**Background**

A rental firm hires out robot cells for handling moulded and machined parts. Its customers swap grippers many times a shift, by hand or with worn changers that come back knocked, dirty and leaking. The firm wants the robot half of an automatic tool changer, worked by the robot's compressed air. The tool half is a later project and will follow the coupling defined here.

**Goals**

- Carry a 20 kg tool. At 0.55 MPa, take 56 N·m of bending and 78 N·m of twist.
- Keep the tool on if the air fails. Push a sticking tool off against 200 N.
- Pass six air lines that close when no tool is on, and nine signals of 3 A at up to 50 V.
- Accept a tool 1 mm off centre, return it within 0.05 mm and refuse one turned half round.
- Allow lock sensing to be added later without taking the lock apart.
- Let the firm's workshop replace worn pieces with hand tools.

**Constraints**

- Robot flange: ISO 9409-1-63-4-M6, with a 40 mm centring recess 6 mm deep and a 6 mm dowel.
- Air: 0.4 to 0.7 MPa, with some condensate. Hose sets end in M5 male fittings, except two lines that arrive as bare 6 mm tube.
- Signal cable: nine-way D-sub socket with 4-40 screws.
- At most 26 mm from robot flange to tool face. Everything within 80 mm of the wrist axis, mating plug excluded. At most 650 g.
- The signal connection takes a 150 N knock toward the robot.
- Duty: a change every five minutes over two shifts, indoors, with dust and oil mist.
- 1,500 a year, at a making cost under €200.
- The maker has machining, grinding, assembly and test. Its suppliers offer castings, mouldings, sheet metal, heat treatment, plating, springs, electronics and standard parts.

## Design

### What the tool does to the coupling

Z is the wrist axis, zero at the coupling face and positive toward the tool.

- Weight: 20 × 9.81 = 196 N.
- Bending: the tool tips about the edge of the face. The nearest edge is a flat 36 mm from the axis, so keeping the face shut takes 56 / 0.036 + 196 = about 1,750 N of pull.
- Twist: two pins 63 mm apart each take 78,000 / 63 = 1,238 N.
- Air lines: six sealed 10.2 mm recesses push the tool off with up to 6 × 81.7 × 0.55 = 270 N more, which makes about 2,020 N in all.

### Getting 2,020 N from a small cylinder

| Choice | Option | Result |
|---|---|---|
| Lock | Piston pulls the tool directly | Needs 2,020 / 0.55 = 3,670 mm², a 68 mm bore, which cuts through the robot's 63 mm bolt circle |
| | **Piston drives a wedge behind balls** | A 32 mm bore is enough with fresh grease, by estimate |
| Cylinder | Wholly ahead of the robot flange | Body 28.5 mm thick, over the 26 mm limit |
| | **Rear end inside the centring pilot** | Body 23 mm thick |
| Body metal | Steel | About 70 cm³ of metal adds 350 g and breaks the mass limit |
| | **Aluminium 7075** | Under 600 g in all |

The 32 mm bore has 804 mm² and gives 442 N at 0.55 MPa. The lock spring adds about 12 N. A cam with 6° wedges pushes four 10 mm balls outward against 45° lugs on the tool. Without friction the pull would be 454 / tan 6° = 4,300 N. Greased friction at cam, ball hole and lug roughly halves that, to an estimated 2,200 N, and the seals take about 120 N more. That leaves 2,080 N, still to be tested. Old grease, at a friction angle of 10.6°, allows at most 454 / tan 16.6° = 1,520 N, which is too little. Even with fresh grease, a 25 mm bore gives about 1,250 N, which is too little.

### Holding on without air

A wedge alone is not safe. Bending puts 56,000 / (2 × 19.08) = 1,468 N on one ball. Without friction, a 6° slope turns this into 154 N driving the cam back, against 12 N of spring. So each lock groove has a level land ahead of its wedge, on the tool side, where a ball's push has no component along the axis. If the wedge slips, the cam moves back about 1.2 mm, the balls settle on the land, and the tool loosens by about 0.13 mm but stays on.

On the land the spring has only to keep the cam from drifting, and its 12 N is over ten times the weight of cam and piston. It is wound in stainless wire and reaches about 525 MPa, under a third of the wire's strength of about 1,700 MPa. A 34 N spring in plain steel would reach 790 MPa, close to its endurance limit, which condensate lowers.

Ahead of the land a 55° ramp, rounded into it, throws the balls out by about mid-stroke. The piston travels 10 mm. On a seated tool, 2.3 mm of that remains for tolerance and wear, or 0.25 mm at the ball.

The grooves have a 6 mm radius for balls of 5 mm radius, which spreads the contact. Its pressure is estimated below 3,500 MPa at full bending, so cam and cage are case hardened.

### Pushing the tool off

Four more balls sit on the diagonals. As the cam draws back, 15° ramps drive them against ramps on the tool and lift it 1 mm. The rod takes area from this side: (804 − 153) × 0.4 = 260 N at the lowest pressure, less up to 23 N of lock spring, which leaves 237 N. On 20° ramps the estimated need would be 145 to 245 N, depending on the grease, so old grease could leave the piston 8 N short.

About 25 N of that need is seal drag. The other 220 N goes with the tangent of ramp angle and friction angle together, and old grease has a friction angle of about 10.6°. So 15° ramps need 25 + 220 × tan 25.6° / tan 30.6° = 203 N, with 34 N in hand. They lift the tool over the last 4.5 mm of the stroke, and the lock balls draw in at least 0.1 mm ahead of the lift.

### Finding the tool

The 43 mm boss enters a 43.2 mm tool bore first, and its 1.5 mm edge radius gathers the offset. Two taper pins then locate the tool and carry the twist. A third, at 36 mm radius and 240°, meets solid metal if the tool is turned half round.

### Air lines and signals

Each of the six lines has a 5 mm ball sprung onto an O-ring, which a nose on the tool pushes back. The valves lie on the 63 mm circle between the robot's bolts, in two groups of three 25° apart, each with an M5 inlet in the rim. The lock and unlock ports sit between the inlets in angle and 11 mm behind them, which leaves 14 mm between port centres. Push-in elbows in the lock port and one inlet take the two bare tubes.

The signal block carries nine fixed gold pads. Sprung probes go in the tool half, so this half has no fine moving contacts to break. A small board joins each pad to the D-sub plug, whose solder cups straddle its edge.

A magnet in the piston and two beds beside the cylinder allow for 4 mm switches, which are left out as standard to save cost.

### Pieces, materials and processes

| Piece | Material | Process | What it asks of the shape |
|---|---|---|---|
| Body | 7075-T6 | Turned, milled, hard anodised | Straight drillings from face, rear and rim |
| Ball cage | 16MnCr5 | Turned, milled, case hardened, ground, chrome plated | Bores open to the wheel |
| Cam | 16MnCr5 | Turned, milled, case hardened, ground, nickel plated | Grooves a round cutter can follow |
| Piston | Stainless 303 | Turned, drilled | Rod and disc in one |
| Taper pins | Stainless 420 | Turned, hardened, ground | Round throughout |
| Valve retainers | Brass C360 | Turned, drilled, broached | Pilot hole under the hexagon |
| Signal housing | PBT-GF30 | Injection moulded | Draft, one slide |
| Signal plate | 7075-T6 | Milled, anodised | Two set-ups |
| Contacts | Brass C260 | Cold headed, gold plated | Plain steps |
| Signal board | FR4 | Etched | Nine tracks |
| Springs | Stainless 304 | Coiled | Closed ends |

At 1,500 a year the cost aim favours a mould for the housing, which would otherwise need milling from several sides. The body stays a machined bar part: its bores and cross drillings would need machining after casting anyway. Balls, O-rings, dowels, screws, magnet, elbows and plug are standard bought parts.

### Building and servicing it

1. Press in the pins, plug the lock riser, and fit the six valves from the rear.
2. On the bench, fit the piston and rod seals, load the balls into the cage from inside, then glue in the dowel that keeps the cam from turning, with a weak retaining compound.
3. Pass the rod through the cage and screw on the cam. The lock is now one captive unit.
4. Add the lock spring and the cage's seal, and fix the lock with four M5 screws from the rear.
5. Fit the elbows and the signal block.

The four M6 robot bolts go in from the front, past the cage's flange.

### Check against the brief

| Target | Verdict |
|---|---|
| 20 kg, 56 N·m at 0.55 MPa | Not shown: the estimate gives (2,080 − 196 − 270) × 0.036 = 58 N·m with fresh grease, but at most 38 N·m with old. A greasing interval or a larger cylinder must be settled before the test |
| 78 N·m | Met at the pins: 1,238 N bends the shank to about 203 MPa; hardened 420 yields above 1,000 MPa, which also covers a threefold peak at the sharp shoulder |
| 0.4 to 0.7 MPa | To be tested at 0.4 MPa, where the face starts to open near 40 N·m with fresh grease and all six lines charged |
| Tool stays on without air | Met by the level land, with 0.13 mm of slack |
| Push off 200 N | To be tested; at 0.4 MPa with old grease the estimate leaves 237 − 203 = 34 N in hand |
| Six closing lines; nine signals at 3 A, 50 V | Provided; leakage, air flow and heating to be tested |
| 1 mm offset | Met: at 1 mm the tool's bore lands where the boss's rounded edge still slopes at 24°, over twice old grease's friction angle |
| 0.05 mm return | To be tested |
| No reversed coupling | Met by the third pin, which stops the tool 9 mm short, where the lock balls cannot grip |
| Later lock sensing | Beds provided; switching to be tested |
| Robot flange, hoses, signal cable | Met: 39.98 × 5.5 mm pilot, M6 holes on 63 mm, 6 mm dowel hole; eight M5 ports, two with elbows; DE-9 plug with 4-40 posts |
| 26 mm height | Met: 23 mm |
| 80 mm radius | Met: about 70 mm, at the jack posts |
| 650 g | Under 600 g estimated; to be weighed |
| 150 N knock | Plate holds at about 142 MPa, against a yield of about 500 MPa; housing to be tested |
| Duty | To be tested, with dust, oil mist and condensate; the lock spring reaches about 525 MPa. If it breaks, only seal friction holds the cam without air, so a replacement interval must be set before release |
| Workshop repair | Partly met: valves, pins, piston seals and signal block need the changer off the wrist, which the firm has yet to accept, and one release ball comes out only after the cam's dowel is drawn. Pliers can twist and pull it out, as its glue holds with about 5 MPa × 27 mm² = 130 N, where a press fit would take over 1,000 N |
| Under €200 | Not costed, so quotes are needed; the moulded housing, standard parts and optional switches serve it |

design.py (build123d, millimetres) builds the pieces and their assembly, and ends with product, the parts list, where each made piece names the folder of its shop programs. Its other words: bodies: what moves as one, the first standing still; joins: how the copies of a body hold; joints: a tree, each at 0 in the pose drawn; holds_by: the pair that keeps a setting, or hand, or load; stops: copies that meet at the end of a range; followers: pushed along until they touch; springs: their two ends; order: each copy with the way it comes from, and how far; show: about six seconds of the product at work; stands: false if it is held, hung or bolted down; mounted: what a wall, door or bench holds; pushed: stays until it is moved on; part_of: the larger machine; carries: the load of its use; yearly: how many are made in a year; spec: the ratings, loads, sizes and flows of such a product; aside: pushed off its place meanwhile; drives: what moves each axis; tools: tool points with their payload. Part 1 of 2:

FILE: design.py
"""Automatic tool changer, robot half, 20 kg: air-driven ball lock, six self-closing air ports, nine signal contacts.

The body, cage and piston have the boss axis as their Z, with the coupling face at z = 0 and the signal block toward +Y.
"""
from math import acos, atan2, cos, degrees, hypot, pi, radians, sin, sqrt, tan

from build123d import *


# Edges
EDGE = 0.2
LEAD_IN = 0.3
SEAL_LEAD = 0.8  # length of a lead-in that an O-ring passes
ROOT_R = 0.5  # inside corners of hardened pieces

# Body
BODY_D = 80
BODY_T = 23
RIM_CHAMFER = 0.7
FLAT = 36  # from the axis
BOLT_CIRCLE = 63  # ISO 9409-1-63-4-M6
BOLT_ANGLES = (45, 135, 225, 315)
BOLT_HOLE_D = 6.6
BOLT_SINK_D = 11
BOLT_SINK_DEPTH = 6.5
PILOT_D = 39.98  # ISO 9409-1-63 centring, 40 h8
PILOT_H = 5.5  # the robot's recess is 6 deep
DOWEL_D = 6  # ISO 9409-1-63 dowel hole, H7
DOWEL_DEPTH = 7
DOWEL_ANGLE = 270
POCKET_D = 50  # takes the cage's flange
POCKET_W = 37
POCKET_L = 56.2
POCKET_R = 3.5
POCKET_BLEND = 0.5
MARK_ANGLE = 350  # teaching notch in the rim
MARK_W = 3
MARK_RADIUS = 37
MARK_DEPTH = 3
NOTCH_X = 10.5  # two notches in the flat key a sensor bracket
NOTCH_W = 5
NOTCH_IN = 4
NOTCH_DEPTH = 3.3
NOTCH_MOUTH = 0.5
SLOT_X = 7  # two sensor slots, open to the rear
SLOT_W = 5
SLOT_Z = -7
SLOT_IN = 6
# Each slot leads on to a bed beside the cylinder, where an optional 4 mm magnetic switch finds about 4 mT from the piston's magnet
SENSOR_BEDS = ((281.5, -11), (258.5, -19))  # angle and floor: locked, unlocked
SENSOR_BED_W = 4.2
SENSOR_BED_RADII = (22.4, 33.5)  # centres of its round ends
NOTCH_R = 1.5
BRACKET_X = 12.5  # two M3 holes in the flat
BRACKET_Z = -6
BRACKET_DRILL = 5.5
BRACKET_TAP = 4.5

# Threads: major diameter, pitch
M2_5 = (2.5, 0.45)
M3 = (3, 0.5)
M5 = (5, 0.8)
M8_FINE = (8, 1)
DRILL_POINT = 118

# Cylinder: 32 mm bore, 442 N at 0.55 MPa to lock and 358 N to unlock
BORE_D = 32
STROKE = 10
FLANGE_T = 6
SPIGOT_BORE_D = 39  # centres the cage in the body
SPIGOT_D = 38.96
SPIGOT_Z = -9.3  # the piston's front stop
GALLERY_Z = -9.8  # unlock air spreads under the cage
CAGE_SEAL = (39, 1.5)  # O-ring, bore x cord
CAGE_GLAND_D = 43
CAGE_GLAND_DEPTH = 1.2
PISTON_D = 31.8  # floats on its seal: the cam's skirt takes the side load
PISTON_T = 5
PISTON_PAD_D = 21  # a pad on each face lets air in at the stops
PISTON_PAD_H = 0.3
PISTON_FOOT_H = 0.7  # the rear pad
PISTON_SEAL = (28, 2)
PISTON_GLAND_D = 28.5  # a light squeeze, as for air
PISTON_GLAND_W = 2.6
MAGNET = (5, 3)  # magnetised along its axis
MAGNET_PLACE = (10.8, 270)  # radius and angle, toward the sensor beds
MAGNET_POCKET = (5.05, 3.1)
GUIDE_D = 14.1  # the rod's hole in the cage
ROD_D = 13.95
ROD_SEAL = (14, 1.5)
ROD_GLAND_D = 16.6
ROD_GLAND_W = 2
ROD_GLAND_Z = -7
ROD_TAP = 7.3
ROD_DRILL = 8.6
PISTON_FRONT = SPIGOT_Z - PISTON_PAD_H
PISTON_REAR = PISTON_FRONT - PISTON_T
PISTON_MID = PISTON_FRONT - PISTON_T / 2
PISTON_FOOT = PISTON_REAR - PISTON_FOOT_H
MAGNET_Z = PISTON_FRONT - MAGNET_POCKET[1]
BORE_FLOOR = PISTON_FOOT - STROKE  # the piston's rear stop
RELIEF_D = 36  # lock air enters by this groove, behind the seal's track
RELIEF_W = 1.2
SPRING_SEAT_D = 12
SPRING_SEAT_Z = BORE_FLOOR - 1.7
SPRING_TOP_Z = -2
LOCK_SPRING = dict(wire=1.1, outer=11.5, active_coils=8.5, free_length=32)  # 9 to 23 N, 215 to 525 MPa: keeps the lock shut without air
LOCK_SPRING_FITTED = SPRING_TOP_Z - SPRING_SEAT_Z

# Air ports, M5 x 0.8. The lock and unlock ports lie between the valves and behind the inlets, 14 mm from the nearest
PORT_SEAT = 39.7  # spot face, from the axis
PORT_SEAT_D = 8
PORT_TAP = 4.8
PORT_DRILL = 6.2
LOCK_ANGLE = 167.5
UNLOCK_ANGLE = 180 - LOCK_ANGLE
CONTROL_Z = -18.5  # the unlock port lies as deep as the lock port
INLET_Z = -7.5  # six pass-through inlets, one beside each valve
DUCT_D = 2.5  # from each control port to its riser
RISER_D = M2_5[0] - M2_5[1]
RISER_RADIUS = 18.1
LOCK_RISER_Z = BORE_FLOOR + 0.6  # ends in the relief
RISER_PLUG_L = 3  # a set screw shuts the lock riser's top; the cage keeps it in
RISER_PLUG_Z = GALLERY_Z - 0.1
RISER_TAP = 4

# Ball cage
BOSS_D = 43
BOSS_H = 18
BOSS_EDGE_R = 1.5
BOSS_ROOT_R = 0.8
CAGE_BORE_D = 30
CAGE_FLOOR = -4.8
FLANGE_D = 49.8
FLANGE_W = 33.5
FLANGE_L = 56
FLANGE_R = 4
FLANGE_BLEND = 4.5
FLANGE_CHAMFER = 0.4
CAGE_SCREWS = (25.5, 46.5)
CAGE_SCREW_L = 16
CAGE_SCREW_Z = -16.6  # under the head; the tip of the longest screw stays below the coupling face
CAGE_SCREW_HOLE_D = 5.5
CAGE_SCREW_SINK_D = 9.5
BALL_D = 10
BALL_Z = 7.5
BALL_HOLE_D = 10.1
BALL_OUT = 20  # the ball's centre when it lies in the lip
LIP_ANGLE = 14
LOCK_BALL_ANGLES = (0, 90, 180, 270)
RELEASE_BALL_ANGLES = (45, 135, 225, 315)
LIP_START = BALL_OUT + (BALL_D / 2 / cos(radians(LIP_ANGLE)) - BALL_HOLE_D / 2) / tan(radians(LIP_ANGLE))

# Cam. Depths count from its front face; a track is (radius, depth) along the bottom of a slot or groove
CAM_TOP = BOSS_H
CAM_T = 12.5
CAM_D = 28.6
CAM_SKIRT_D = 29.96  # runs in the boss's bore, hard on hard, and takes the balls' side load
CAM_SKIRT_DEPTH = 5
CAM_RECESS_D = 12
CAM_RECESS_DEPTH = 6.5
CAM_HOLE_D = 5.5
CAM_SOCKET_D = 14
CAM_SOCKET_DEPTH = 2
CAM_SCREW_L = 10
CAM_SLOT_W = 10
CAM_SLOT_R = 2.5
CAM_SLOT_IN = 8.4
CAM_SLOT_WALL = 0.8  # where the slot's floor starts to slope
RAMP_ANGLE = 55  # throws the lock balls out
GROOVE_D = 12  # the balls run in round grooves, which keep them under 3,500 MPa at 56 N m
GROOVE_IN = 11.3  # where a lock groove starts in its slot's floor
LOCK_BLEND = 2  # rounds the ramp into the land
HOLD_RADIUS = 13.95  # level land: a pull on the tool cannot drive the cam back past it
HOLD_DEPTHS = (5.95, 7.2)
WEDGE_ANGLE = 6  # pulls the tool in with 2,200 N at 0.55 MPa and 2,400 N at 0.6 before the seals' drag, greased to a friction of 0.08
RELEASE_RADII = (14.2, 13.05, 11.5)  # top, knee and floor of the four rear grooves
RELEASE_DEPTH = 0.5
RELEASE_ANGLES = (15, 45)  # the flatter ramp pushes the tool off, even at 0.4 MPa with old grease
RELEASE_BLEND = 3
RAMP_SLOPE, WEDGE_SLOPE = tan(radians(RAMP_ANGLE)), tan(radians(WEDGE_ANGLE))
RAMP_END = HOLD_DEPTHS[0] - LOCK_BLEND * tan(radians(RAMP_ANGLE / 2))
RELEASE_KNEE = RELEASE_DEPTH + (RELEASE_RADII[0] - RELEASE_RADII[1]) / tan(radians(RELEASE_ANGLES[0]))
SLOT_TRACK = [(CAM_SLOT_IN, 0), (CAM_SLOT_IN, CAM_SLOT_WALL), (CAGE_BORE_D / 2, CAM_SLOT_WALL + (CAGE_BORE_D / 2 - CAM_SLOT_IN) / RAMP_SLOPE)]
LOCK_TRACK = [
    (GROOVE_IN, 0),
    (GROOVE_IN, RAMP_END - (HOLD_RADIUS - GROOVE_IN) / RAMP_SLOPE),
    (HOLD_RADIUS, RAMP_END),
    (HOLD_RADIUS, HOLD_DEPTHS[1]),
    (HOLD_RADIUS + (CAM_T - HOLD_DEPTHS[1]) * WEDGE_SLOPE, CAM_T),
]
RELEASE_TRACK = [
    (RELEASE_RADII[2], CAM_T),
    (RELEASE_RADII[2], RELEASE_KNEE + (RELEASE_RADII[1] - RELEASE_RADII[2]) / tan(radians(RELEASE_ANGLES[1]))),
    (RELEASE_RADII[1], RELEASE_KNEE),
    (RELEASE_RADII[0], RELEASE_DEPTH),
    (RELEASE_RADII[0], 0),
]
ROD_TOP = CAM_TOP - CAM_T + CAM_SOCKET_DEPTH
BALL_DEPTH = CAM_TOP - BALL_Z
BALL_LOCKED = HOLD_RADIUS + (BALL_DEPTH - HOLD_DEPTHS[1]) * WEDGE_SLOPE + BALL_D / 2 / cos(radians(WEDGE_ANGLE))  # with no tool on
BALL_UNLOCKED = HOLD_RADIUS - LOCK_BLEND + sqrt((LOCK_BLEND + BALL_D / 2) ** 2 - (HOLD_DEPTHS[0] - BALL_DEPTH + STROKE) ** 2)
BALL_IN = RELEASE_RADII[2] + BALL_D / 2

# The tool half that it suits has a bore of 43.2 with four hardened lugs, and four open ramps between them, all at 45 degrees.
# A lug's face rises outward from its edge; a ramp's falls outward from its own, 11.1 high, and the release balls push it off by 1 mm.
# On a seated tool the lock balls stand at a radius of 19.08, 0.13 up the wedges, with 2.3 mm of stroke (0.25 at the ball) in hand
LUG_EDGE = (21.6, 3)  # radius, and height above the coupling face
BALL_SEATED = LUG_EDGE[0] - LUG_EDGE[1] + BALL_Z + (BALL_HOLE_D - BALL_D) / 2 - BALL_D / sqrt(2)

# A dowel in the cage's floor runs in a keyway of the cam, and keeps each slot on its own ball
KEY_RADIUS = 10.3
KEY_ANGLE = RELEASE_BALL_ANGLES[3]
KEY_D = 2.5
KEY_L = 15
KEY_SEAT = 3.4  # glued in so deep, down to the hole's floor, so that the keyway's end never lands on it
KEY_HOLE = (2.52, KEY_SEAT)  # a sliding fit, so that pliers can draw the dowel
KEYWAY_W = 2.7
KEYWAY_RADII = (10.1, 11)  # centres of its round ends
KEYWAY_DEPTH = 11.6  # from the cam's rear

# A dowel in the rod's end enters the cam: it holds the piston while the cam's screw is turned, and keeps the magnet in place
ROD_PIN = (2, 6)
ROD_PIN_PLACE = (4.8, 90)  # radius and angle
ROD_PIN_SEAT = 4  # pressed in so deep
ROD_PIN_HOLE = (1.98, ROD_PIN_SEAT + 0.5)
CAM_PIN_HOLE = (2.15, 2.3)

# Taper pins: (radius, angle); the third stops reversed coupling
PINS = ((BOLT_CIRCLE / 2, 90), (BOLT_CIRCLE / 2, 270), (36, 240))
PIN_D = 6.4
PIN_H = 9
PIN_COLLAR_H = 2
PIN_TIP_R = 1.5
PIN_SINK_D = 6.8
PIN_SINK_DEPTH = 1
PIN_SINK_GAP = 3  # where two of the counterbores open into the flange's pocket
PIN_SHANK_D = 4.99  # locates without straining the thin wall beside the flange's pocket
PIN_SHANK_Z = -5
PIN_TAIL_D = 4.52  # press fit, in the solid metal behind the pocket
PIN_TAIL_Z = -12.5
PIN_HOLES = ((5, 6.5), (4.5, 13.2))  # H7: diameter and depth
PIN_PUNCH_D = 2.5  # a worn pin is driven out from the rear

# Self-closing air valves, on the bolt circle. Recess, cone and throat are cut in the body; the rest screws in from the rear
VALVE_PITCH = 25
VALVE_ANGLES = tuple(side + k * VALVE_PITCH for side in (0, 180) for k in (-1, 0, 1))
RECESS_D = 10.2
RECESS_DEPTH = 1.8
RECESS_CHAMFER = 0.25
CONE_D = 7.4
THROAT_D = 4.7
SEAT_RING = (4, 1.5)  # O-ring; throat and sleeve both close over more than half of its cord
SEAT_GLAND = (-3.45, -4.7)  # the body's shoulder and the retainer's nose
VALVE_BORE_D = M8_FINE[0] - M8_FINE[1]
VALVE_TAP_Z = -11
VALVE_SEAL = (6.5, 1)  # O-ring under the retainer's head
VALVE_SEAL_BORE = (8.3, 3.8)  # diameter, and depth from the rear
VALVE_SINK = (10.2, 1.7)
RETAINER_HEAD = (9.7, 1.4)
RETAINER_NECK = (6.7, 1.6)
RETAINER_THREAD_Z = -12.6
RETAINER_SOCKET = (4.05, 3)  # hexagon
RETAINER_PILOT = (4.1, 3.8)
SLEEVE_D = 6.5
SLEEVE_BORE_D = 5.2
WINDOW_D = 2.5  # four let the air into the sleeve
WINDOW_Z = -6.8
WINDOW_ANGLES = (0, 90)  # each drilled right through
VALVE_BALL_D = 5
VALVE_LIFT = 1.5
VALVE_POCKET_D = 4.5
VALVE_FLOOR = -13
VALVE_SPRING = dict(wire=0.4, outer=4.2, active_coils=5, free_length=8)  # 2 N on the seat
RETAINER_SEAT_Z = VALVE_SINK[1] - BODY_T
RETAINER_REAR = RETAINER_SEAT_Z - RETAINER_HEAD[1]
RETAINER_NECK_Z = RETAINER_SEAT_Z + RETAINER_NECK[1]
SEAT_Z = sum(SEAT_GLAND) / 2
SEAT_BITE = 0.15  # the ball sinks so far into the rubber
VALVE_BALL_Z = SEAT_Z - sqrt(((VALVE_BALL_D + SEAT_RING[1]) / 2 - SEAT_BITE) ** 2 - (sum(SEAT_RING) / 2) ** 2)
VALVE_STOP_Z = VALVE_BALL_Z - VALVE_LIFT - sqrt(VALVE_BALL_D**2 - VALVE_POCKET_D**2) / 2
VALVE_SPRING_FITTED = VALVE_BALL_Z - sqrt(VALVE_BALL_D**2 - (VALVE_SPRING["outer"] - 2 * VALVE_SPRING["wire"]) ** 2) / 2 - VALVE_FLOOR

# Push-in elbows, M5 for 6 mm tube; heights count from the spot face
ELBOW_THREAD_L = 3.5
ELBOW_HEX = 7
ELBOW_HEX_Z = (1, 6.5)
ELBOW_NECK_D = 6.8
ELBOW_NECK_Z = 7.8
ELBOW_AXIS_Z = 10.8
ELBOW_SPIGOT = (4.4, 1.5)
ELBOW_STEPS = ((9, 4.1), (9.5, 7.5), (9.9, 10))  # diameter, and where it starts along the tube
ELBOW_REACH = 13.6
ELBOW_BUTTON = (9.2, 14, 15.6)  # diameter, from, to
ELBOW_SLEEVE_D = 7.5
TUBE_D = 6.1
ORIFICE_D = 2.5

# Signal block. Its origin is the middle contact of the upper row, on its face
BLOCK_Y = 49.3
BLOCK_Z = -0.5
BLOCK_W = 30.4
BLOCK_TOP = 12.2
BLOCK_BOTTOM = -8.7
BLOCK_R = 2
BLOCK_T = 14
WALL = 1.6
DRAFT = 0.6
ROOM_W = 19.8
CONTACT_PITCH = 3.55
CONTACT_ROW = -5.1
CONTACTS = [((2 - k) * CONTACT_PITCH, 0) for k in range(5)] + [((1.5 - k) * CONTACT_PITCH, CONTACT_ROW) for k in range(4)]  # ways 1 to 9
CONTACT_HEAD = (2.4, 0.4)
CONTACT_D = 1.5
CONTACT_HOLE_D = 1.49  # the contact's knurl bites into it
CONTACT_TAIL = (1, 2.6)
CONTACT_RIB = (3, 3.6)  # width and depth
GATE_Y = 5.8
GATE_DIMPLE = (2.6, 0.4)
GATE_D = 1.2
HOUSING_SCREW_X = 12.7
HOUSING_SCREW_YS = (4.1, CONTACT_ROW)
HOUSING_SCREWS = [(side * HOUSING_SCREW_X, y) for side in (-1, 1) for y in HOUSING_SCREW_YS]
HOUSING_SCREW = (2.2, 16)  # thread-forming
HOUSING_PILOT = (1.9, 6)
HOUSING_CLEAR_D = 2.4
BOSS_WALL = 2.3  # from a screw's axis
POST_BOSS_DEPTH = 10
POST_PILOT = (2.1, 6.2)
CORING = (2.4, 2.8, 4.5)  # width, height and depth of the pockets that core out the post bosses
PLATE_T = 2.5
PLATE_W = 30.6
PLATE_BOTTOM = -18.1
PLATE_R = 3
PLATE_LIP = 1.2
PLATE_LIP_YS = (BLOCK_TOP - WALL, BLOCK_BOTTOM + WALL + 0.15)  # lower edges of the tongue and the lip
BLOCK_SCREW_X = 8
BLOCK_SCREW_Y = 36
BLOCK_SCREW_L = 16
BLOCK_SCREW_HOLE_D = 3.4
BLOCK_TAP = 7
BLOCK_SINK_D = 3.9
LEDGE_Z = BLOCK_Z - BLOCK_T  # the plate's seat in the body's rear
LEDGE_W = PLATE_W + 0.4
LEDGE_Y = BLOCK_Y + PLATE_BOTTOM - 0.2
BOARD_W = 19.2
BOARD_Y = (-6.8, 7.9)
BOARD_T = 1.6
BOARD_R = 1
BOARD_HOLE_D = 1.25

# D-sub plug, shell size E, 9 pins, IEC 60807-3
DSUB_Z = -7.25
DSUB_FLANGE = (30.8, 12.5, 0.8)
DSUB_SHELL = (17.8, 9.2, 5.9)
DSUB_REAR = (19.2, 10.7, 4)
DSUB_SHEET = 0.45
DSUB_CORNER = 2.9
DSUB_SLANT = 10
DSUB_DIMPLE = (2.1, 3.8, 3.8)  # width, length, pitch
DSUB_PITCH = (2.77, 2.84)
DSUB_PINS = [((k - 2) * DSUB_PITCH[0], DSUB_PITCH[1] / 2) for k in range(5)] + [((k - 1.5) * DSUB_PITCH[0], -DSUB_PITCH[1] / 2) for k in range(4)]
DSUB_PIN_D = 1
DSUB_CUP = (DSUB_PITCH[1] - BOARD_T, 3.6)  # solder cups straddle the board
POST_PITCH = 25
POST_HOLE_D = 3.1
POST_HEX = (4.75, 5.7)
POST_THREAD = (2.85, 0.635)  # 4-40 UNC
POST_STUD = (2.5, 1.1)  # thread-forming
POST_STUD_L = 6.4
POST_TAP = 4.5
DSUB_NOTCH_Z = DSUB_Z + DSUB_REAR[1] / 2 + 0.1
BOARD_Z = DSUB_Z - BOARD_T / 2

UP = (Align.CENTER, Align.CENTER, Align.MIN)
DOWN = (Align.CENTER, Align.CENTER, Align.MAX)
FOOT = (Align.CENTER, Align.MIN)
FROM_REAR = Rot(180, 0, 0)


def polar(radius, angle, z=0):
    return (radius * cos(radians(angle)), radius * sin(radians(angle)), z)


def radial(radius, angle, z):
    """The plane whose normal points away from the boss axis, with its x along the rim."""
    return Plane(polar(radius, angle, z), x_dir=polar(1, angle + 90), z_dir=polar(1, angle))


def point_height(d):
    return d / 2 / tan(radians(DRILL_POINT / 2))


def half_section(points, rounds=()):
    """A turned outline of (radius, z) corners; rounds lists (corner, fillet radius)."""
    with BuildSketch(Plane.XZ) as section:
        with BuildLine():
            Polyline(*points, close=True)
        make_face()
        for corner, radius in rounds:
            fillet(section.vertices().sort_by_distance(corner)[0], radius)
    return section.sketch


def hole(*steps, mouth=0, point=False):
    """The room of a stepped hole along -z: steps of (diameter, depth), a chamfer at its mouth, a drill's point at its end."""
    first = steps[0][0] / 2
    corners = [(0, 0), (first + mouth, 0)] + [(first, -mouth)] * bool(mouth)
    for k, (d, depth) in enumerate(steps):
        corners += [(d / 2, -steps[k - 1][1])] * bool(k) + [(d / 2, -depth)]
    corners.append((0, -steps[-1][1] - point * point_height(steps[-1][0])))
    with BuildPart() as room:
        revolve(half_section(corners), Axis.Z)
    return room.part


def pocket_outline():
    """The flange's pocket, which runs into the four bolt counterbores."""
    with BuildSketch() as outline:
        Circle(POCKET_D / 2)
        RectangleRounded(POCKET_W, POCKET_L, POCKET_R)
        with Locations(*[polar(BOLT_CIRCLE / 2, a) for a in BOLT_ANGLES]):
            Circle(BOLT_SINK_D / 2)
        cusps = [v for v in outline.vertices() if POCKET_W / 2 - POCKET_R + 0.1 < abs(v.X) < POCKET_W / 2 + 0.1]
        fillet(cusps, POCKET_BLEND)
    return outline.sketch


def flange_outline():
    with BuildSketch() as outline:
        Circle(FLANGE_D / 2)
        Rectangle(FLANGE_W, FLANGE_L)
        fillet([v for v in outline.vertices() if 1 < abs(v.Y) < FLANGE_D / 2], FLANGE_BLEND)
        fillet([v for v in outline.vertices() if abs(v.Y) > FLANGE_D / 2], FLANGE_R)
    return outline.sketch


def cylinder_section():
    """The body's stepped bore, from the cage's seal gland down to the cylinder's lead-in."""
    gland, seat, bore = CAGE_GLAND_D / 2, SPIGOT_BORE_D / 2, BORE_D / 2
    step = -FLANGE_T - CAGE_GLAND_DEPTH
    return [(gland, step), (seat + EDGE, step), (seat, step - EDGE), (seat, GALLERY_Z), (bore + LEAD_IN, GALLERY_Z), (bore, GALLERY_Z - SEAL_LEAD)]


def body_section():
    rim, pilot, c = BODY_D / 2, PILOT_D / 2, RIM_CHAMFER
    return [
        (0, -BODY_T - PILOT_H), (pilot - c, -BODY_T - PILOT_H), (pilot, c - BODY_T - PILOT_H), (pilot, -BODY_T), (rim - c, -BODY_T), (rim, c - BODY_T),
        (rim, -c), (rim - c, 0), (CAGE_GLAND_D / 2, 0), *cylinder_section(),
        (BORE_D / 2, BORE_FLOOR + RELIEF_W), (RELIEF_D / 2, BORE_FLOOR + RELIEF_W), (RELIEF_D / 2, BORE_FLOOR),
        (SPRING_SEAT_D / 2 + LEAD_IN, BORE_FLOOR), (SPRING_SEAT_D / 2, BORE_FLOOR - LEAD_IN), (SPRING_SEAT_D / 2, SPRING_SEAT_Z), (0, SPRING_SEAT_Z),
    ]


def valve_section():
    """A valve's room in the body, from the recess through to the rear face."""
    recess, throat, bore, tapped, seal, sink = RECESS_D / 2, THROAT_D / 2, VALVE_BORE_D / 2, M8_FINE[0] / 2, VALVE_SEAL_BORE[0] / 2, VALVE_SINK[0] / 2
    step = VALVE_SEAL_BORE[1] - BODY_T
    return [
        (0, 0), (recess + RECESS_CHAMFER, 0), (recess, -RECESS_CHAMFER), (recess, -RECESS_DEPTH), (CONE_D / 2, -RECESS_DEPTH), (throat, throat - CONE_D / 2 - RECESS_DEPTH),
        (throat, SEAT_GLAND[0]), (bore, SEAT_GLAND[0]), (bore, VALVE_TAP_Z), (tapped, VALVE_TAP_Z), (tapped, step), (seal, step),
        (seal, RETAINER_SEAT_Z + LEAD_IN), (seal + LEAD_IN * tan(radians(30)), RETAINER_SEAT_Z), (sink, RETAINER_SEAT_Z), (sink, -BODY_T), (0, -BODY_T),
    ]


def make_body():
    """Cylinder, valve block and robot flange in one."""
    rear = Plane(origin=(0, 0, -BODY_T), x_dir=(1, 0, 0), z_dir=(0, 0, -1))
    flat = radial(FLAT, 270, 0)
    pin_seat = hole((PIN_SINK_D, PIN_SINK_DEPTH), *PIN_HOLES)
    block_hole = hole((M3[0], BLOCK_TAP), (BLOCK_SCREW_HOLE_D, -LEDGE_Z), mouth=(BLOCK_SINK_D - M3[0]) / 2)
    bracket_hole = hole((M3[0], BRACKET_TAP), (M3[0] - M3[1], BRACKET_DRILL), mouth=EDGE, point=True)
    dowel_hole = hole((DOWEL_D, DOWEL_DEPTH), mouth=LEAD_IN)
    control_port = hole((M5[0], PORT_TAP), (M5[0] - M5[1], PORT_DRILL), (DUCT_D, PORT_SEAT - RISER_RADIUS), mouth=LEAD_IN, point=True)
    inlet_port = hole((M5[0], PORT_TAP), (M5[0] - M5[1], PORT_SEAT - BOLT_CIRCLE / 2), mouth=LEAD_IN)
    unlock_riser = hole((RISER_D, GALLERY_Z - CONTROL_Z), point=True)
    lock_riser = hole((M2_5[0], RISER_TAP), (RISER_D, GALLERY_Z - LOCK_RISER_Z), point=True)
    control = [radial(PORT_SEAT, a, CONTROL_Z) for a in (LOCK_ANGLE, UNLOCK_ANGLE)]
    inlets = [radial(PORT_SEAT, a, INLET_Z) for a in VALVE_ANGLES]
    with BuildPart() as valve:
        revolve(half_section(valve_section()), Axis.Z)
    with BuildPart() as body:
        revolve(half_section(body_section()), Axis.Z)
        split(bisect_by=flat, keep=Keep.BOTTOM)
        # Coupling face
        extrude(pocket_outline(), -FLANGE_T, mode=Mode.SUBTRACT)
        with Locations(*[polar(BOLT_CIRCLE / 2, a) for a in BOLT_ANGLES]):
            CounterBoreHole(BOLT_HOLE_D / 2, BOLT_SINK_D / 2, BOLT_SINK_DEPTH)
        with Locations(*[Rot(0, 0, a + 180) * Pos(-BOLT_CIRCLE / 2, 0) for a in VALVE_ANGLES]):
            add(valve.part, mode=Mode.SUBTRACT)
        with Locations(*[polar(*pin) for pin in PINS]):
            add(pin_seat, mode=Mode.SUBTRACT)
            Hole(PIN_PUNCH_D / 2)
        Box(PIN_SINK_GAP, BOLT_CIRCLE, PIN_SINK_DEPTH, align=DOWN, mode=Mode.SUBTRACT)
        with Locations((-BLOCK_SCREW_X, BLOCK_SCREW_Y), (BLOCK_SCREW_X, BLOCK_SCREW_Y)):
            add(block_hole, mode=Mode.SUBTRACT)
        with BuildSketch():
            SlotCenterPoint(polar(BODY_D / 2, MARK_ANGLE), polar(MARK_RADIUS, MARK_ANGLE), MARK_W)
        extrude(amount=-MARK_DEPTH, mode=Mode.SUBTRACT)
        with BuildSketch():
            with Locations((-NOTCH_X, -FLAT), (NOTCH_X, -FLAT)):
                RectangleRounded(NOTCH_W, 2 * NOTCH_IN, NOTCH_R)
                RegularPolygon(NOTCH_W / 2 + NOTCH_MOUTH, 4)
        extrude(amount=-NOTCH_DEPTH, mode=Mode.SUBTRACT)
        # Flat
        with BuildSketch(flat):
            with Locations((-SLOT_X, -BODY_T), (SLOT_X, -BODY_T)):
                RectangleRounded(SLOT_W, 2 * (BODY_T + SLOT_Z), NOTCH_R)
        extrude(amount=-SLOT_IN, mode=Mode.SUBTRACT)
        with Locations(flat):
            with Locations((-BRACKET_X, BRACKET_Z), (BRACKET_X, BRACKET_Z)):
                add(bracket_hole, mode=Mode.SUBTRACT)
        # Rear: cage screws, dowel hole, sensor beds and the signal plate's seat
        with Locations(rear):
            with GridLocations(*CAGE_SCREWS, 2, 2):
                CounterBoreHole(CAGE_SCREW_HOLE_D / 2, CAGE_SCREW_SINK_D / 2, BODY_T + CAGE_SCREW_Z)
            with Locations(polar(BOLT_CIRCLE / 2, -DOWEL_ANGLE)):
                add(dowel_hole, mode=Mode.SUBTRACT)
        for angle, floor in SENSOR_BEDS:
            with BuildSketch(Plane.XY.offset(floor)):
                SlotCenterPoint(polar(sum(SENSOR_BED_RADII) / 2, angle), polar(SENSOR_BED_RADII[0], angle), SENSOR_BED_W)
            extrude(amount=-BODY_T, mode=Mode.SUBTRACT)
        with BuildSketch(Plane.XY.offset(LEDGE_Z)):
            with Locations((0, BODY_D / 2)):
                RectangleRounded(LEDGE_W, BODY_D - 2 * LEDGE_Y, PLATE_R)
        extrude(amount=-BODY_T, mode=Mode.SUBTRACT)
        # Air ports in the rim, and the ducts to both sides of the piston
        with Locations(*control, *inlets):
            Cylinder(PORT_SEAT_D / 2, 1, align=UP, mode=Mode.SUBTRACT)
        with Locations(*control):
            add(control_port, mode=Mode.SUBTRACT)
        with Locations(*inlets):
            add(inlet_port, mode=Mode.SUBTRACT)
        with Locations(polar(RISER_RADIUS, UNLOCK_ANGLE, GALLERY_Z)):
            add(unlock_riser, mode=Mode.SUBTRACT)
        with Locations(polar(RISER_RADIUS, LOCK_ANGLE, GALLERY_Z)):
            add(lock_riser, mode=Mode.SUBTRACT)
    return body.part


def make_ball_cage():
    """Carries the eight balls, guides the cam and closes the cylinder's front."""
    boss, bore, guide, spigot = BOSS_D / 2, CAGE_BORE_D / 2, GUIDE_D / 2, SPIGOT_D / 2
    gland = (ROD_GLAND_Z + ROD_GLAND_W / 2, ROD_GLAND_Z - ROD_GLAND_W / 2)
    outside = [(0, SPIGOT_Z), (spigot - LEAD_IN, SPIGOT_Z), (spigot, SPIGOT_Z + LEAD_IN), (spigot, -FLANGE_T), (boss + 2, -FLANGE_T), (boss + 2, 0), (boss, 0), (boss, BOSS_H), (0, BOSS_H)]
    inside = [
        (0, BOSS_H), (bore + LEAD_IN, BOSS_H), (bore, BOSS_H - LEAD_IN), (bore, CAGE_FLOOR), (guide, CAGE_FLOOR),
        (guide, gland[0]), (ROD_GLAND_D / 2, gland[0]), (ROD_GLAND_D / 2, gland[1]), (guide, gland[1]),
        (guide, SPIGOT_Z + LEAD_IN), (guide + LEAD_IN, SPIGOT_Z), (0, SPIGOT_Z),
    ]
    screw_hole, key_hole = hole((M5[0], FLANGE_T), mouth=FLANGE_CHAMFER), hole(KEY_HOLE, mouth=EDGE)
    lip = BOSS_D / 2 + 1 - LIP_START
    with BuildPart() as cage:
        extrude(flange_outline(), -FLANGE_T)
        chamfer(cage.faces().sort_by(Axis.Z)[-1].edges(), FLANGE_CHAMFER)
        revolve(half_section(outside, [((spigot, -FLANGE_T), ROOT_R), ((boss, 0), BOSS_ROOT_R), ((boss, BOSS_H), BOSS_EDGE_R)]), Axis.Z)
        revolve(half_section(inside, [((bore, CAGE_FLOOR), ROOT_R)]), Axis.Z, mode=Mode.SUBTRACT)
        with GridLocations(*CAGE_SCREWS, 2, 2):
            add(screw_hole, mode=Mode.SUBTRACT)
        with Locations(polar(KEY_RADIUS, KEY_ANGLE, CAGE_FLOOR)):
            add(key_hole, mode=Mode.SUBTRACT)
        # Each ball's hole narrows to a lip, so that the ball cannot fall out
        with Locations(*[radial(LIP_START, a, BALL_Z) for a in LOCK_BALL_ANGLES + RELEASE_BALL_ANGLES]):
            Cylinder(BALL_HOLE_D / 2, LIP_START - bore + 1.2, align=DOWN, mode=Mode.SUBTRACT)
            Cone(BALL_HOLE_D / 2, BALL_HOLE_D / 2 - lip * tan(radians(LIP_ANGLE)), lip, align=UP, mode=Mode.SUBTRACT)
    return cage.part


def cam_slot():
    """The room of one slot, open toward +x."""
    with BuildPart() as slot:
        for radius, depth in SLOT_TRACK:
            with BuildSketch(Plane.XY.offset(-depth)):
                with Locations((radius + CAM_SLOT_W / 2, 0)):
                    RectangleRounded(CAM_SLOT_W, CAM_SLOT_W, CAM_SLOT_R)
        loft(ruled=True)
    return slot.part


def blended(track, blend):
    """A track with its corners rounded, lying toward +x."""
    with BuildLine(Plane.XZ) as path:
        FilletPolyline(*[(radius, -depth) for radius, depth in track], radius=blend)
    return path.wire()


def ball_groove(track, blend):
    """The room of one groove: a level circle, carried along the track."""
    path, (radius, depth) = blended(track, blend), track[0]
    with BuildPart() as groove:
        with BuildSketch(Plane.XY.offset(-depth)):
            with Locations((radius + GROOVE_D / 2, 0)):
                Circle(GROOVE_D / 2)
        sweep(path=path, normal=(0, 0, 1))
    return groove.part


def make_cam():
    """Going forward, its front grooves wedge the lock balls out; going back, its rear grooves drive the release balls out, which push the tool off."""
    top, skirt, recess, socket = CAM_D / 2, CAM_SKIRT_D / 2, CAM_RECESS_D / 2, CAM_SOCKET_D / 2
    section = [
        (recess + EDGE, 0), (top - EDGE, 0), (top, -EDGE), (top, -CAM_SKIRT_DEPTH), (skirt, top - skirt - CAM_SKIRT_DEPTH),
        (skirt, LEAD_IN - CAM_T), (skirt - LEAD_IN, -CAM_T), (socket + LEAD_IN, -CAM_T), (socket, LEAD_IN - CAM_T),
        (socket, CAM_SOCKET_DEPTH - CAM_T), (CAM_HOLE_D / 2, CAM_SOCKET_DEPTH - CAM_T), (CAM_HOLE_D / 2, -CAM_RECESS_DEPTH),
        (recess, -CAM_RECESS_DEPTH), (recess, -EDGE),
    ]
    slot, lock_groove, release_groove = cam_slot(), ball_groove(LOCK_TRACK, LOCK_BLEND), ball_groove(RELEASE_TRACK, RELEASE_BLEND)
    pin_hole = hole(CAM_PIN_HOLE, mouth=EDGE)
    with BuildPart() as cam:
        revolve(half_section(section, [((recess, -CAM_RECESS_DEPTH), ROOT_R)]), Axis.Z)
        with Locations(*[Rot(0, 0, a) for a in LOCK_BALL_ANGLES]):
            add(slot, mode=Mode.SUBTRACT)
            add(lock_groove, mode=Mode.SUBTRACT)
        with Locations(*[Rot(0, 0, a) for a in RELEASE_BALL_ANGLES]):
            add(release_groove, mode=Mode.SUBTRACT)
        with BuildSketch(Plane.XY.offset(-CAM_T)):
            with Locations(polar(sum(KEYWAY_RADII) / 2, KEY_ANGLE)):
                SlotCenterToCenter(KEYWAY_RADII[1] - KEYWAY_RADII[0], KEYWAY_W, rotation=KEY_ANGLE)
        extrude(amount=KEYWAY_DEPTH, mode=Mode.SUBTRACT)
        with Locations(Pos(polar(KEYWAY_RADII[0], KEY_ANGLE, -CAM_T))):
            Cone(KEYWAY_W / 2 + LEAD_IN, 0, KEYWAY_W / 2 + LEAD_IN, align=UP, mode=Mode.SUBTRACT)
        with Locations(Pos(polar(*ROD_PIN_PLACE, CAM_SOCKET_DEPTH - CAM_T)) * FROM_REAR):
            add(pin_hole, mode=Mode.SUBTRACT)
    return cam.part


def make_piston():
    rod, disc, gland, pad, seat = ROD_D / 2, PISTON_D / 2, PISTON_GLAND_D / 2, PISTON_PAD_D / 2, SPRING_SEAT_D / 2
    front, rear = PISTON_MID + PISTON_GLAND_W / 2, PISTON_MID - PISTON_GLAND_W / 2
    section = [
        (0, ROD_TOP), (rod - LEAD_IN, ROD_TOP), (rod, ROD_TOP - SEAL_LEAD), (rod, SPIGOT_Z), (pad, SPIGOT_Z), (pad, PISTON_FRONT),
        (disc - EDGE, PISTON_FRONT), (disc, PISTON_FRONT - EDGE), (disc, front), (gland, front),
        (gland, rear), (disc, rear), (disc, PISTON_REAR + LEAD_IN), (disc - LEAD_IN, PISTON_REAR), (pad, PISTON_REAR), (pad, PISTON_FOOT),
        (seat + LEAD_IN, PISTON_FOOT), (seat, PISTON_FOOT + LEAD_IN), (seat, SPRING_TOP_Z), (0, SPRING_TOP_Z),
    ]
    screw_hole = hole((M5[0], ROD_TAP), (M5[0] - M5[1], ROD_DRILL), mouth=LEAD_IN)
    pin_hole = hole(ROD_PIN_HOLE, mouth=EDGE)
    with BuildPart() as piston:
        revolve(half_section(section), Axis.Z)
        with Locations((0, 0, ROD_TOP)):
            add(screw_hole, mode=Mode.SUBTRACT)
        with Locations(polar(*ROD_PIN_PLACE, ROD_TOP)):
            add(pin_hole, mode=Mode.SUBTRACT)
        with Locations(polar(*MAGNET_PLACE, MAGNET_Z)):
            Cylinder(MAGNET_POCKET[0] / 2, SPIGOT_Z - MAGNET_Z, align=UP, mode=Mode.SUBTRACT)
    return piston.part


def pin_tangent():
    """Where the pin's cone runs into its round tip: (radius, z)."""
    run, drop = PIN_D / 2, PIN_COLLAR_H - PIN_H + PIN_TIP_R
    angle = atan2(drop, run) + acos(PIN_TIP_R / hypot(run, drop))
    return (PIN_TIP_R * cos(angle), PIN_H - PIN_TIP_R + PIN_TIP_R * sin(angle))


def pin_shank():
    """From the tail's lead-in up to the collar: (radius, z)."""
    shank, tail = PIN_SHANK_D / 2, PIN_TAIL_D / 2
    return [(tail - LEAD_IN, PIN_TAIL_Z), (tail, PIN_TAIL_Z + 1), (tail, PIN_SHANK_Z - shank + tail), (shank, PIN_SHANK_Z), (shank, -PIN_SINK_DEPTH)]


def make_taper_pin():
    with BuildPart() as pin:
        with BuildSketch(Plane.XZ):
            with BuildLine():
                Polyline((0, PIN_H), (0, PIN_TAIL_Z), *pin_shank(), (PIN_D / 2, -PIN_SINK_DEPTH), (PIN_D / 2, PIN_COLLAR_H), pin_tangent())
                RadiusArc(pin_tangent(), (0, PIN_H), -PIN_TIP_R)
            make_face()
        revolve(axis=Axis.Z)
    return pin.part


def make_valve_retainer():
    """Screws in from the rear up to its head. Its sleeve guides the ball and clamps the rubber seat against the body's shoulder."""
    sleeve, bore, pocket, screw, neck, head = SLEEVE_D / 2, SLEEVE_BORE_D / 2, VALVE_POCKET_D / 2, M8_FINE[0] / 2, RETAINER_NECK[0] / 2, RETAINER_HEAD[0] / 2
    nose = SEAT_GLAND[1]
    section = [
        (0, VALVE_FLOOR), (pocket, VALVE_FLOOR), (pocket, VALVE_STOP_Z), (bore, VALVE_STOP_Z), (bore, nose), (sleeve - EDGE, nose), (sleeve, nose - EDGE),
        (sleeve, RETAINER_THREAD_Z), (screw, RETAINER_THREAD_Z - screw + sleeve), (screw, RETAINER_NECK_Z), (neck, RETAINER_NECK_Z), (neck, RETAINER_SEAT_Z),
        (head, RETAINER_SEAT_Z), (head, RETAINER_REAR + LEAD_IN), (head - LEAD_IN, RETAINER_REAR), (0, RETAINER_REAR),
    ]
    pilot = hole(RETAINER_PILOT, point=True)
    with BuildPart() as retainer:
        revolve(half_section(section), Axis.Z)
        with Locations(*[radial(0, a, WINDOW_Z) for a in WINDOW_ANGLES]):
            Cylinder(WINDOW_D / 2, 2 * SLEEVE_D, mode=Mode.SUBTRACT)
        with Locations(Pos(0, 0, RETAINER_REAR) * FROM_REAR):
            add(pilot, mode=Mode.SUBTRACT)
        with BuildSketch(Plane.XY.offset(RETAINER_REAR)):
            RegularPolygon(RETAINER_SOCKET[0] / 2, 6, major_radius=False)
        extrude(amount=RETAINER_SOCKET[1], mode=Mode.SUBTRACT)
    return retainer.part


def coil(spring, length):
    with BuildPart() as tube:
        with BuildSketch():
            Circle(spring["outer"] / 2)
            Circle(spring["outer"] / 2 - spring["wire"], mode=Mode.SUBTRACT)
        extrude(amount=length)
    return tube.part


def make_lock_spring():
    return coil(LOCK_SPRING, LOCK_SPRING_FITTED)


def make_valve_spring():
    return coil(VALVE_SPRING, VALVE_SPRING_FITTED)


def housing_top_features():
    """Pilot holes for the jack posts and the pockets that core out their bosses; they open to the top face."""
    top = Plane(origin=(0, BLOCK_TOP, 0), x_dir=(-1, 0, 0), z_dir=(0, 1, 0))
    with BuildPart() as rooms:
        with BuildSketch(top):
            with Locations((-POST_PITCH / 2, DSUB_Z), (POST_PITCH / 2, DSUB_Z)):
                Circle(POST_PILOT[0] / 2)
        extrude(amount=-POST_PILOT[1])
        with BuildSketch(top):
            with Locations(*[(side * POST_PITCH / 2, -WALL - CORING[1] / 2) for side in (-1, 1)]):
                RectangleRounded(CORING[0], CORING[1], 0.5)
        extrude(amount=-CORING[2], taper=1)
    return rooms.part


def housing_outside():
    with BuildPart() as outside:
        with BuildSketch():
            with Locations((0, BLOCK_BOTTOM)):
                RectangleRounded(BLOCK_W, BLOCK_TOP - BLOCK_BOTTOM + 2 * BLOCK_R, BLOCK_R, align=FOOT)
        extrude(amount=-BLOCK_T, taper=-DRAFT)
        split(bisect_by=Plane.XZ.offset(-BLOCK_TOP), keep=Keep.TOP)
        # The pin gate's mark lies in a dimple
        with Locations((0, GATE_Y)):
            Cone(GATE_DIMPLE[0] / 2 - GATE_DIMPLE[1], GATE_DIMPLE[0] / 2, GATE_DIMPLE[1], align=DOWN, mode=Mode.SUBTRACT)
            Cylinder(GATE_D / 2, GATE_DIMPLE[1], align=DOWN)
    return outside.part


def make_signal_housing():
    rear = Plane.XY.offset(-BLOCK_T)
    inner_w, low, high = BLOCK_W - 2 * WALL, BLOCK_BOTTOM + WALL, BLOCK_TOP - WALL
    upper, lower = HOUSING_SCREW_YS
    outside, top_features = housing_outside(), housing_top_features()
    with BuildPart() as housing:
        add(outside)
        # Room for the board, bays between the screw bosses, and the D-sub's notch
        for width, y0, y1, floor in (
            (ROOM_W, low, high, -WALL),
            (inner_w, lower + BOSS_WALL, upper - BOSS_WALL, -WALL),
            (inner_w, upper + BOSS_WALL, high, -POST_BOSS_DEPTH),
            (ROOM_W, high - 2, BLOCK_TOP + 2, DSUB_NOTCH_Z),
        ):
            with BuildSketch(rear):
                with Locations((0, y0)):
                    RectangleRounded(width, y1 - y0, 0.6, align=FOOT)
            extrude(amount=BLOCK_T + floor, taper=DRAFT, mode=Mode.SUBTRACT)
        with BuildSketch(Plane.XY.offset(-WALL)):
            SlotCenterToCenter(4 * CONTACT_PITCH, CONTACT_RIB[0])
            with Locations((0, low - 0.5)):
                RectangleRounded(3 * CONTACT_PITCH + CONTACT_RIB[0], CONTACT_ROW + CONTACT_RIB[0] / 2 - low + 0.5, 0.4, align=FOOT)
        extrude(amount=WALL - CONTACT_RIB[1], taper=DRAFT)
        with Locations(*CONTACTS):
            Hole(CONTACT_HOLE_D / 2, CONTACT_RIB[1])
        with Locations(*HOUSING_SCREWS):
            Hole(HOUSING_PILOT[0] / 2)
            with Locations((0, 0, -HOUSING_PILOT[1])):
                Cone(HOUSING_CLEAR_D / 2 + 0.1, HOUSING_CLEAR_D / 2 - 0.05, BLOCK_T - HOUSING_PILOT[1], align=DOWN, mode=Mode.SUBTRACT)
        add(top_features, mode=Mode.SUBTRACT)
    return housing.part


def plate_outline():
    with BuildSketch() as outline:
        with Locations((0, PLATE_BOTTOM)):
            Rectangle(PLATE_W, BLOCK_TOP - PLATE_BOTTOM, align=FOOT)
        fillet(outline.vertices().group_by(Axis.Y)[0], PLATE_R)
        fillet(outline.vertices().group_by(Axis.Y)[-1], LEAD_IN)
    return outline.sketch


def lip_outline(y):
    with BuildSketch() as outline:
        with Locations((0, y)):
            RectangleRounded(ROOM_W - 0.3, WALL, 0.6, align=FOOT)
    return outline.sketch


def make_signal_plate():
    """Closes the housing's rear and carries it on the body; its front is at z = 0."""
    with BuildPart() as plate:
        extrude(plate_outline(), -PLATE_T)
        # A tongue shuts the D-sub's notch and a lip locates the housing
        for y in PLATE_LIP_YS:
            extrude(lip_outline(y), PLATE_LIP)
        with Locations(*HOUSING_SCREWS):
            Hole(HOUSING_CLEAR_D / 2)
        with Locations(*[(side * BLOCK_SCREW_X, BLOCK_SCREW_Y - BLOCK_Y) for side in (-1, 1)]):
            Hole(BLOCK_SCREW_HOLE_D / 2)
    return plate.part


def contact_section():
    head, shoulder = CONTACT_HEAD[0] / 2, BOARD_Z + BOARD_T
    tail, end = CONTACT_TAIL[0] / 2, shoulder - CONTACT_TAIL[1]
    return [
        (0, CONTACT_HEAD[1]), (head - 0.1, CONTACT_HEAD[1]), (head, CONTACT_HEAD[1] - 0.1), (head, 0), (CONTACT_D / 2, 0),
        (CONTACT_D / 2, shoulder + 0.3), (CONTACT_D / 2 - 0.08, shoulder), (tail, shoulder), (tail, end + 0.2), (tail - 0.2, end), (0, end),
    ]


def make_contact():
    with BuildPart() as contact:
        revolve(half_section(contact_section()), Axis.Z)
    return contact.part


def make_signal_board():
    with BuildPart() as board:
        with BuildSketch():
            with Locations((0, BOARD_Y[0])):
                RectangleRounded(BOARD_W, BOARD_Y[1] - BOARD_Y[0], BOARD_R, align=FOOT)
            with Locations(*CONTACTS):
                Circle(BOARD_HOLE_D / 2, mode=Mode.SUBTRACT)
        extrude(amount=BOARD_T)
    return board.part

# Bought pieces
def d_outline(width, height, inset=0):
    """The D of a D-sub, with its wide side toward +y."""
    corner = DSUB_CORNER - inset
    with BuildSketch() as outline:
        wide = width - 2 * inset - 2 * corner + 2 * corner / tan(radians(45 - DSUB_SLANT / 2))
        Trapezoid(wide, height - 2 * inset, 90 - DSUB_SLANT, rotation=180)
        fillet(outline.vertices(), corner)
    return outline.sketch


def make_dsub_shell():
    length, height, sheet = DSUB_FLANGE
    mouth = sheet + DSUB_SHELL[2]
    with BuildPart() as shell:
        with BuildSketch():
            RectangleRounded(length, height, 1)
            with GridLocations(POST_PITCH, 0, 2, 1):
                Circle(POST_HOLE_D / 2, mode=Mode.SUBTRACT)
        extrude(amount=sheet)
        extrude(d_outline(*DSUB_SHELL[:2]), mouth, dir=(0, 0, 1))
        fillet(shell.faces().sort_by(Axis.Z)[-1].edges(), 0.35)
        extrude(d_outline(*DSUB_REAR[:2]), DSUB_REAR[2], dir=(0, 0, -1))
        extrude(d_outline(*DSUB_SHELL[:2], DSUB_SHEET), mouth, both=True, mode=Mode.SUBTRACT)
        # Earthing dimples: three on the wide side, two on the narrow
        for side, count in ((1, 3), (-1, 2)):
            wall = Plane((0, side * DSUB_SHELL[1] / 2, mouth - 0.6 - DSUB_DIMPLE[1] / 2), x_dir=(1, 0, 0), z_dir=(0, side, 0))
            for plane, depth, mode in ((wall.offset(-DSUB_SHEET), 0.3, Mode.ADD), (wall, 0.55, Mode.SUBTRACT)):
                with BuildSketch(plane):
                    with GridLocations(DSUB_DIMPLE[2], 0, count, 1):
                        RectangleRounded(*DSUB_DIMPLE[:2], 0.7)
                extrude(amount=-depth, taper=40, mode=mode)
    return shell.part


def make_dsub_insert():
    with BuildPart() as insert:
        extrude(d_outline(*DSUB_SHELL[:2], DSUB_SHEET), DSUB_REAR[2], dir=(0, 0, -1))
        with Locations(*DSUB_PINS):
            Hole(DSUB_PIN_D / 2)
    return insert.part


def make_dsub_pin():
    with BuildPart() as pin:
        with Locations((0, 0, -DSUB_REAR[2])):
            Cylinder(DSUB_PIN_D / 2, DSUB_REAR[2] + DSUB_SHELL[2], align=UP)
            fillet(pin.faces().sort_by(Axis.Z)[-1].edges(), 0.4)
            Cylinder(DSUB_CUP[0] / 2, DSUB_CUP[1], align=DOWN)
    return pin.part


def hexagon(across, z0, z1):
    """A hexagon with its corners turned off at both ends."""
    flat, corner = across / 2, across / sqrt(3) + 0.01
    edge = (corner - flat) * tan(radians(30))
    with BuildPart() as nut:
        with BuildSketch(Plane.XY.offset(z0)):
            RegularPolygon(flat, 6, major_radius=False)
        extrude(amount=z1 - z0)
        revolve(half_section([(0, z0), (flat - 0.05, z0), (corner, z0 + edge), (corner, z1 - edge), (flat - 0.05, z1), (0, z1)]), Axis.Z, mode=Mode.INTERSECT)
    return nut.part


def make_jack_post():
    head, tapped = hexagon(POST_HEX[0], 0, POST_HEX[1]), hole((POST_THREAD[0], POST_TAP), mouth=0.2)
    with BuildPart() as post:
        add(head)
        Cylinder(POST_STUD[0] / 2, POST_STUD_L, align=DOWN)
        chamfer(post.faces().sort_by(Axis.Z)[0].edges(), 0.4)
        with Locations((0, 0, POST_HEX[1])):
            add(tapped, mode=Mode.SUBTRACT)
    return post.part


def make_elbow_stud():
    head = hexagon(ELBOW_HEX, *ELBOW_HEX_Z)
    with BuildPart() as stud:
        Cylinder(M5[0] / 2, ELBOW_THREAD_L, align=DOWN)
        chamfer(stud.faces().sort_by(Axis.Z)[0].edges(), 0.6 * M5[1])
        Cylinder(ELBOW_NECK_D / 2, ELBOW_NECK_Z, align=UP)  # its captive sealing washer is one with the neck
        add(head)
        Cylinder(ELBOW_SPIGOT[0] / 2, ELBOW_NECK_Z + ELBOW_SPIGOT[1], align=UP)
        Hole(ORIFICE_D / 2)
    return stud.part


def make_elbow_body():
    """The swivelling half of the elbow, with its release collar."""
    tube = Plane((0, 0, ELBOW_AXIS_Z), x_dir=(0, 1, 0), z_dir=(1, 0, 0))
    (d0, x0), (d1, x1), (d2, x2) = ELBOW_STEPS
    button, start, end = ELBOW_BUTTON
    bend, sleeve, bore = ELBOW_NECK_D / 2 + 0.05, ELBOW_SLEEVE_D / 2, TUBE_D / 2
    section = [
        (0, x0), (d0 / 2 - 0.2, x0), (d0 / 2, x0 + 0.2), (d0 / 2, x1), (d1 / 2, x1), (d2 / 2, x2), (d2 / 2, ELBOW_REACH - 0.3), (d2 / 2 - 0.3, ELBOW_REACH),
        (sleeve, ELBOW_REACH), (sleeve, start), (button / 2, start), (button / 2, end), (bore + 0.4, end), (bore, end - 0.4), (bore, x0 + 0.8), (0, x0 + 0.8),
    ]
    with BuildPart() as socket:
        revolve(half_section(section, [((button / 2, end), 0.4)]), Axis.Z)
    with BuildPart() as elbow:
        with Locations((0, 0, ELBOW_NECK_Z)):
            Cylinder(bend, ELBOW_AXIS_Z + bend - ELBOW_NECK_Z, align=UP)
            fillet(elbow.faces().sort_by(Axis.Z)[-1].edges(), bend - 0.4)
            Cylinder(bend + 0.15, 1.2, align=UP)
        with Locations(tube):
            Cylinder(bend - 0.08, x0, align=UP)
            add(socket.part)
            Cylinder(ORIFICE_D / 2, ELBOW_REACH, align=UP, mode=Mode.SUBTRACT)
        with Locations((0, 0, ELBOW_NECK_Z)):
            Cylinder(ELBOW_NECK_D / 2 + 0.3, 1, align=DOWN, mode=Mode.SUBTRACT)
            Cylinder(ELBOW_SPIGOT[0] / 2, ELBOW_SPIGOT[1], align=UP, mode=Mode.SUBTRACT)
            Cylinder(ORIFICE_D / 2 + 0.1, ELBOW_AXIS_Z + ORIFICE_D / 2 + 0.1 - ELBOW_NECK_Z, align=UP, mode=Mode.SUBTRACT)
    return elbow.part


def make_ball(d):
    with BuildPart() as ball:
        Sphere(d / 2)
    return ball.part


def make_dowel(d, length):
    with BuildPart() as dowel:
        Cylinder(d / 2, length, align=UP)
        chamfer(dowel.edges().filter_by(GeomType.CIRCLE), 0.4, 0.1, reference=dowel.faces().filter_by(GeomType.CYLINDER)[0])
    return dowel.part


def make_magnet():
    with BuildPart() as magnet:
        Cylinder(MAGNET[0] / 2, MAGNET[1], align=UP)
        chamfer(magnet.edges().filter_by(GeomType.CIRCLE), EDGE)
    return magnet.part


def make_riser_plug():
    """ISO 4026."""
    with BuildPart() as plug:
        Cylinder(M2_5[0] / 2, RISER_PLUG_L, align=DOWN)
        chamfer(plug.faces().sort_by(Axis.Z)[0].edges(), LEAD_IN)
        with BuildSketch():
            RegularPolygon(1.3 / 2, 6, major_radius=False)
        extrude(amount=-1.2, mode=Mode.SUBTRACT)
    return plug.part


def make_o_ring(bore, cord):
    with BuildPart() as ring:
        Torus((bore + cord) / 2, cord / 2)
    return ring.part


def make_cap_screw(d, length):
    """ISO 4762."""
    head, key = {3: (5.5, 2.5), 5: (8.5, 4)}[d]
    section = [(0, -length), (0.38 * d, -length), (d / 2, 0.12 * d - length), (d / 2, 0), (head / 2, 0), (head / 2, 0.9 * d), (head / 2 - 0.08 * d, d), (0, d)]
    with BuildPart() as screw:
        revolve(half_section(section), Axis.Z)
        with BuildSketch(Plane.XY.offset(d)):
            RegularPolygon(key / 2, 6, major_radius=False)
        extrude(amount=-0.55 * d, mode=Mode.SUBTRACT)
    return screw.part


def make_housing_screw():
    d, length = HOUSING_SCREW
    head, high = 4, 1.6
    section = [(0, -length), (0.36 * d, -length), (d / 2, 0.6 - length), (d / 2, 0), (head / 2, 0), (head / 2, high), (0, high)]
    with BuildPart() as screw:
        revolve(half_section(section, [((head / 2, high), 0.8)]), Axis.Z)
        with BuildSketch(Plane.XY.offset(high)):
            Rectangle(1.9, 0.5)
            Rectangle(0.5, 1.9)
        extrude(amount=-1, mode=Mode.SUBTRACT)
    return screw.part


FACE = Location((0, 0, FLAT), (90, 0, 0))
BLOCK = FACE * Pos(0, BLOCK_Y, BLOCK_Z)
DSUB = BLOCK * Plane((0, BLOCK_TOP, DSUB_Z), x_dir=(-1, 0, 0), z_dir=(0, 1, 0)).location
ELBOW_PORTS = ((LOCK_ANGLE, CONTROL_Z), (VALVE_ANGLES[1], INLET_Z))  # all eight ports take the same M5 fitting
ELBOWS = [FACE * radial(PORT_SEAT, *port).location * Rot(0, 0, turn) for port, turn in zip(ELBOW_PORTS, (180, 0))]
RELEASE_PLACES = (BALL_IN, BALL_IN, BALL_OUT, BALL_OUT)


def on_face(radius, angle, z):
    return FACE * Pos(polar(radius, angle, z))


def at_valves(z):
    return [on_face(BOLT_CIRCLE / 2, a, z) * Rot(0, 0, a) for a in VALVE_ANGLES]


if __name__ == "__main__":
    ball, valve_ball, pin, contact = make_ball(BALL_D), make_ball(VALVE_BALL_D), make_taper_pin(), make_contact()
    retainer, seat, valve_seal, valve_spring = make_valve_retainer(), make_o_ring(*SEAT_RING), make_o_ring(*VALVE_SEAL), make_valve_spring()
    cage_screw, block_screw, housing_screw = make_cap_screw(M5[0], CAGE_SCREW_L), make_cap_screw(M3[0], BLOCK_SCREW_L), make_housing_screw()
    stud, elbow, dsub_pin, post = make_elbow_stud(), make_elbow_body(), make_dsub_pin(), make_jack_post()
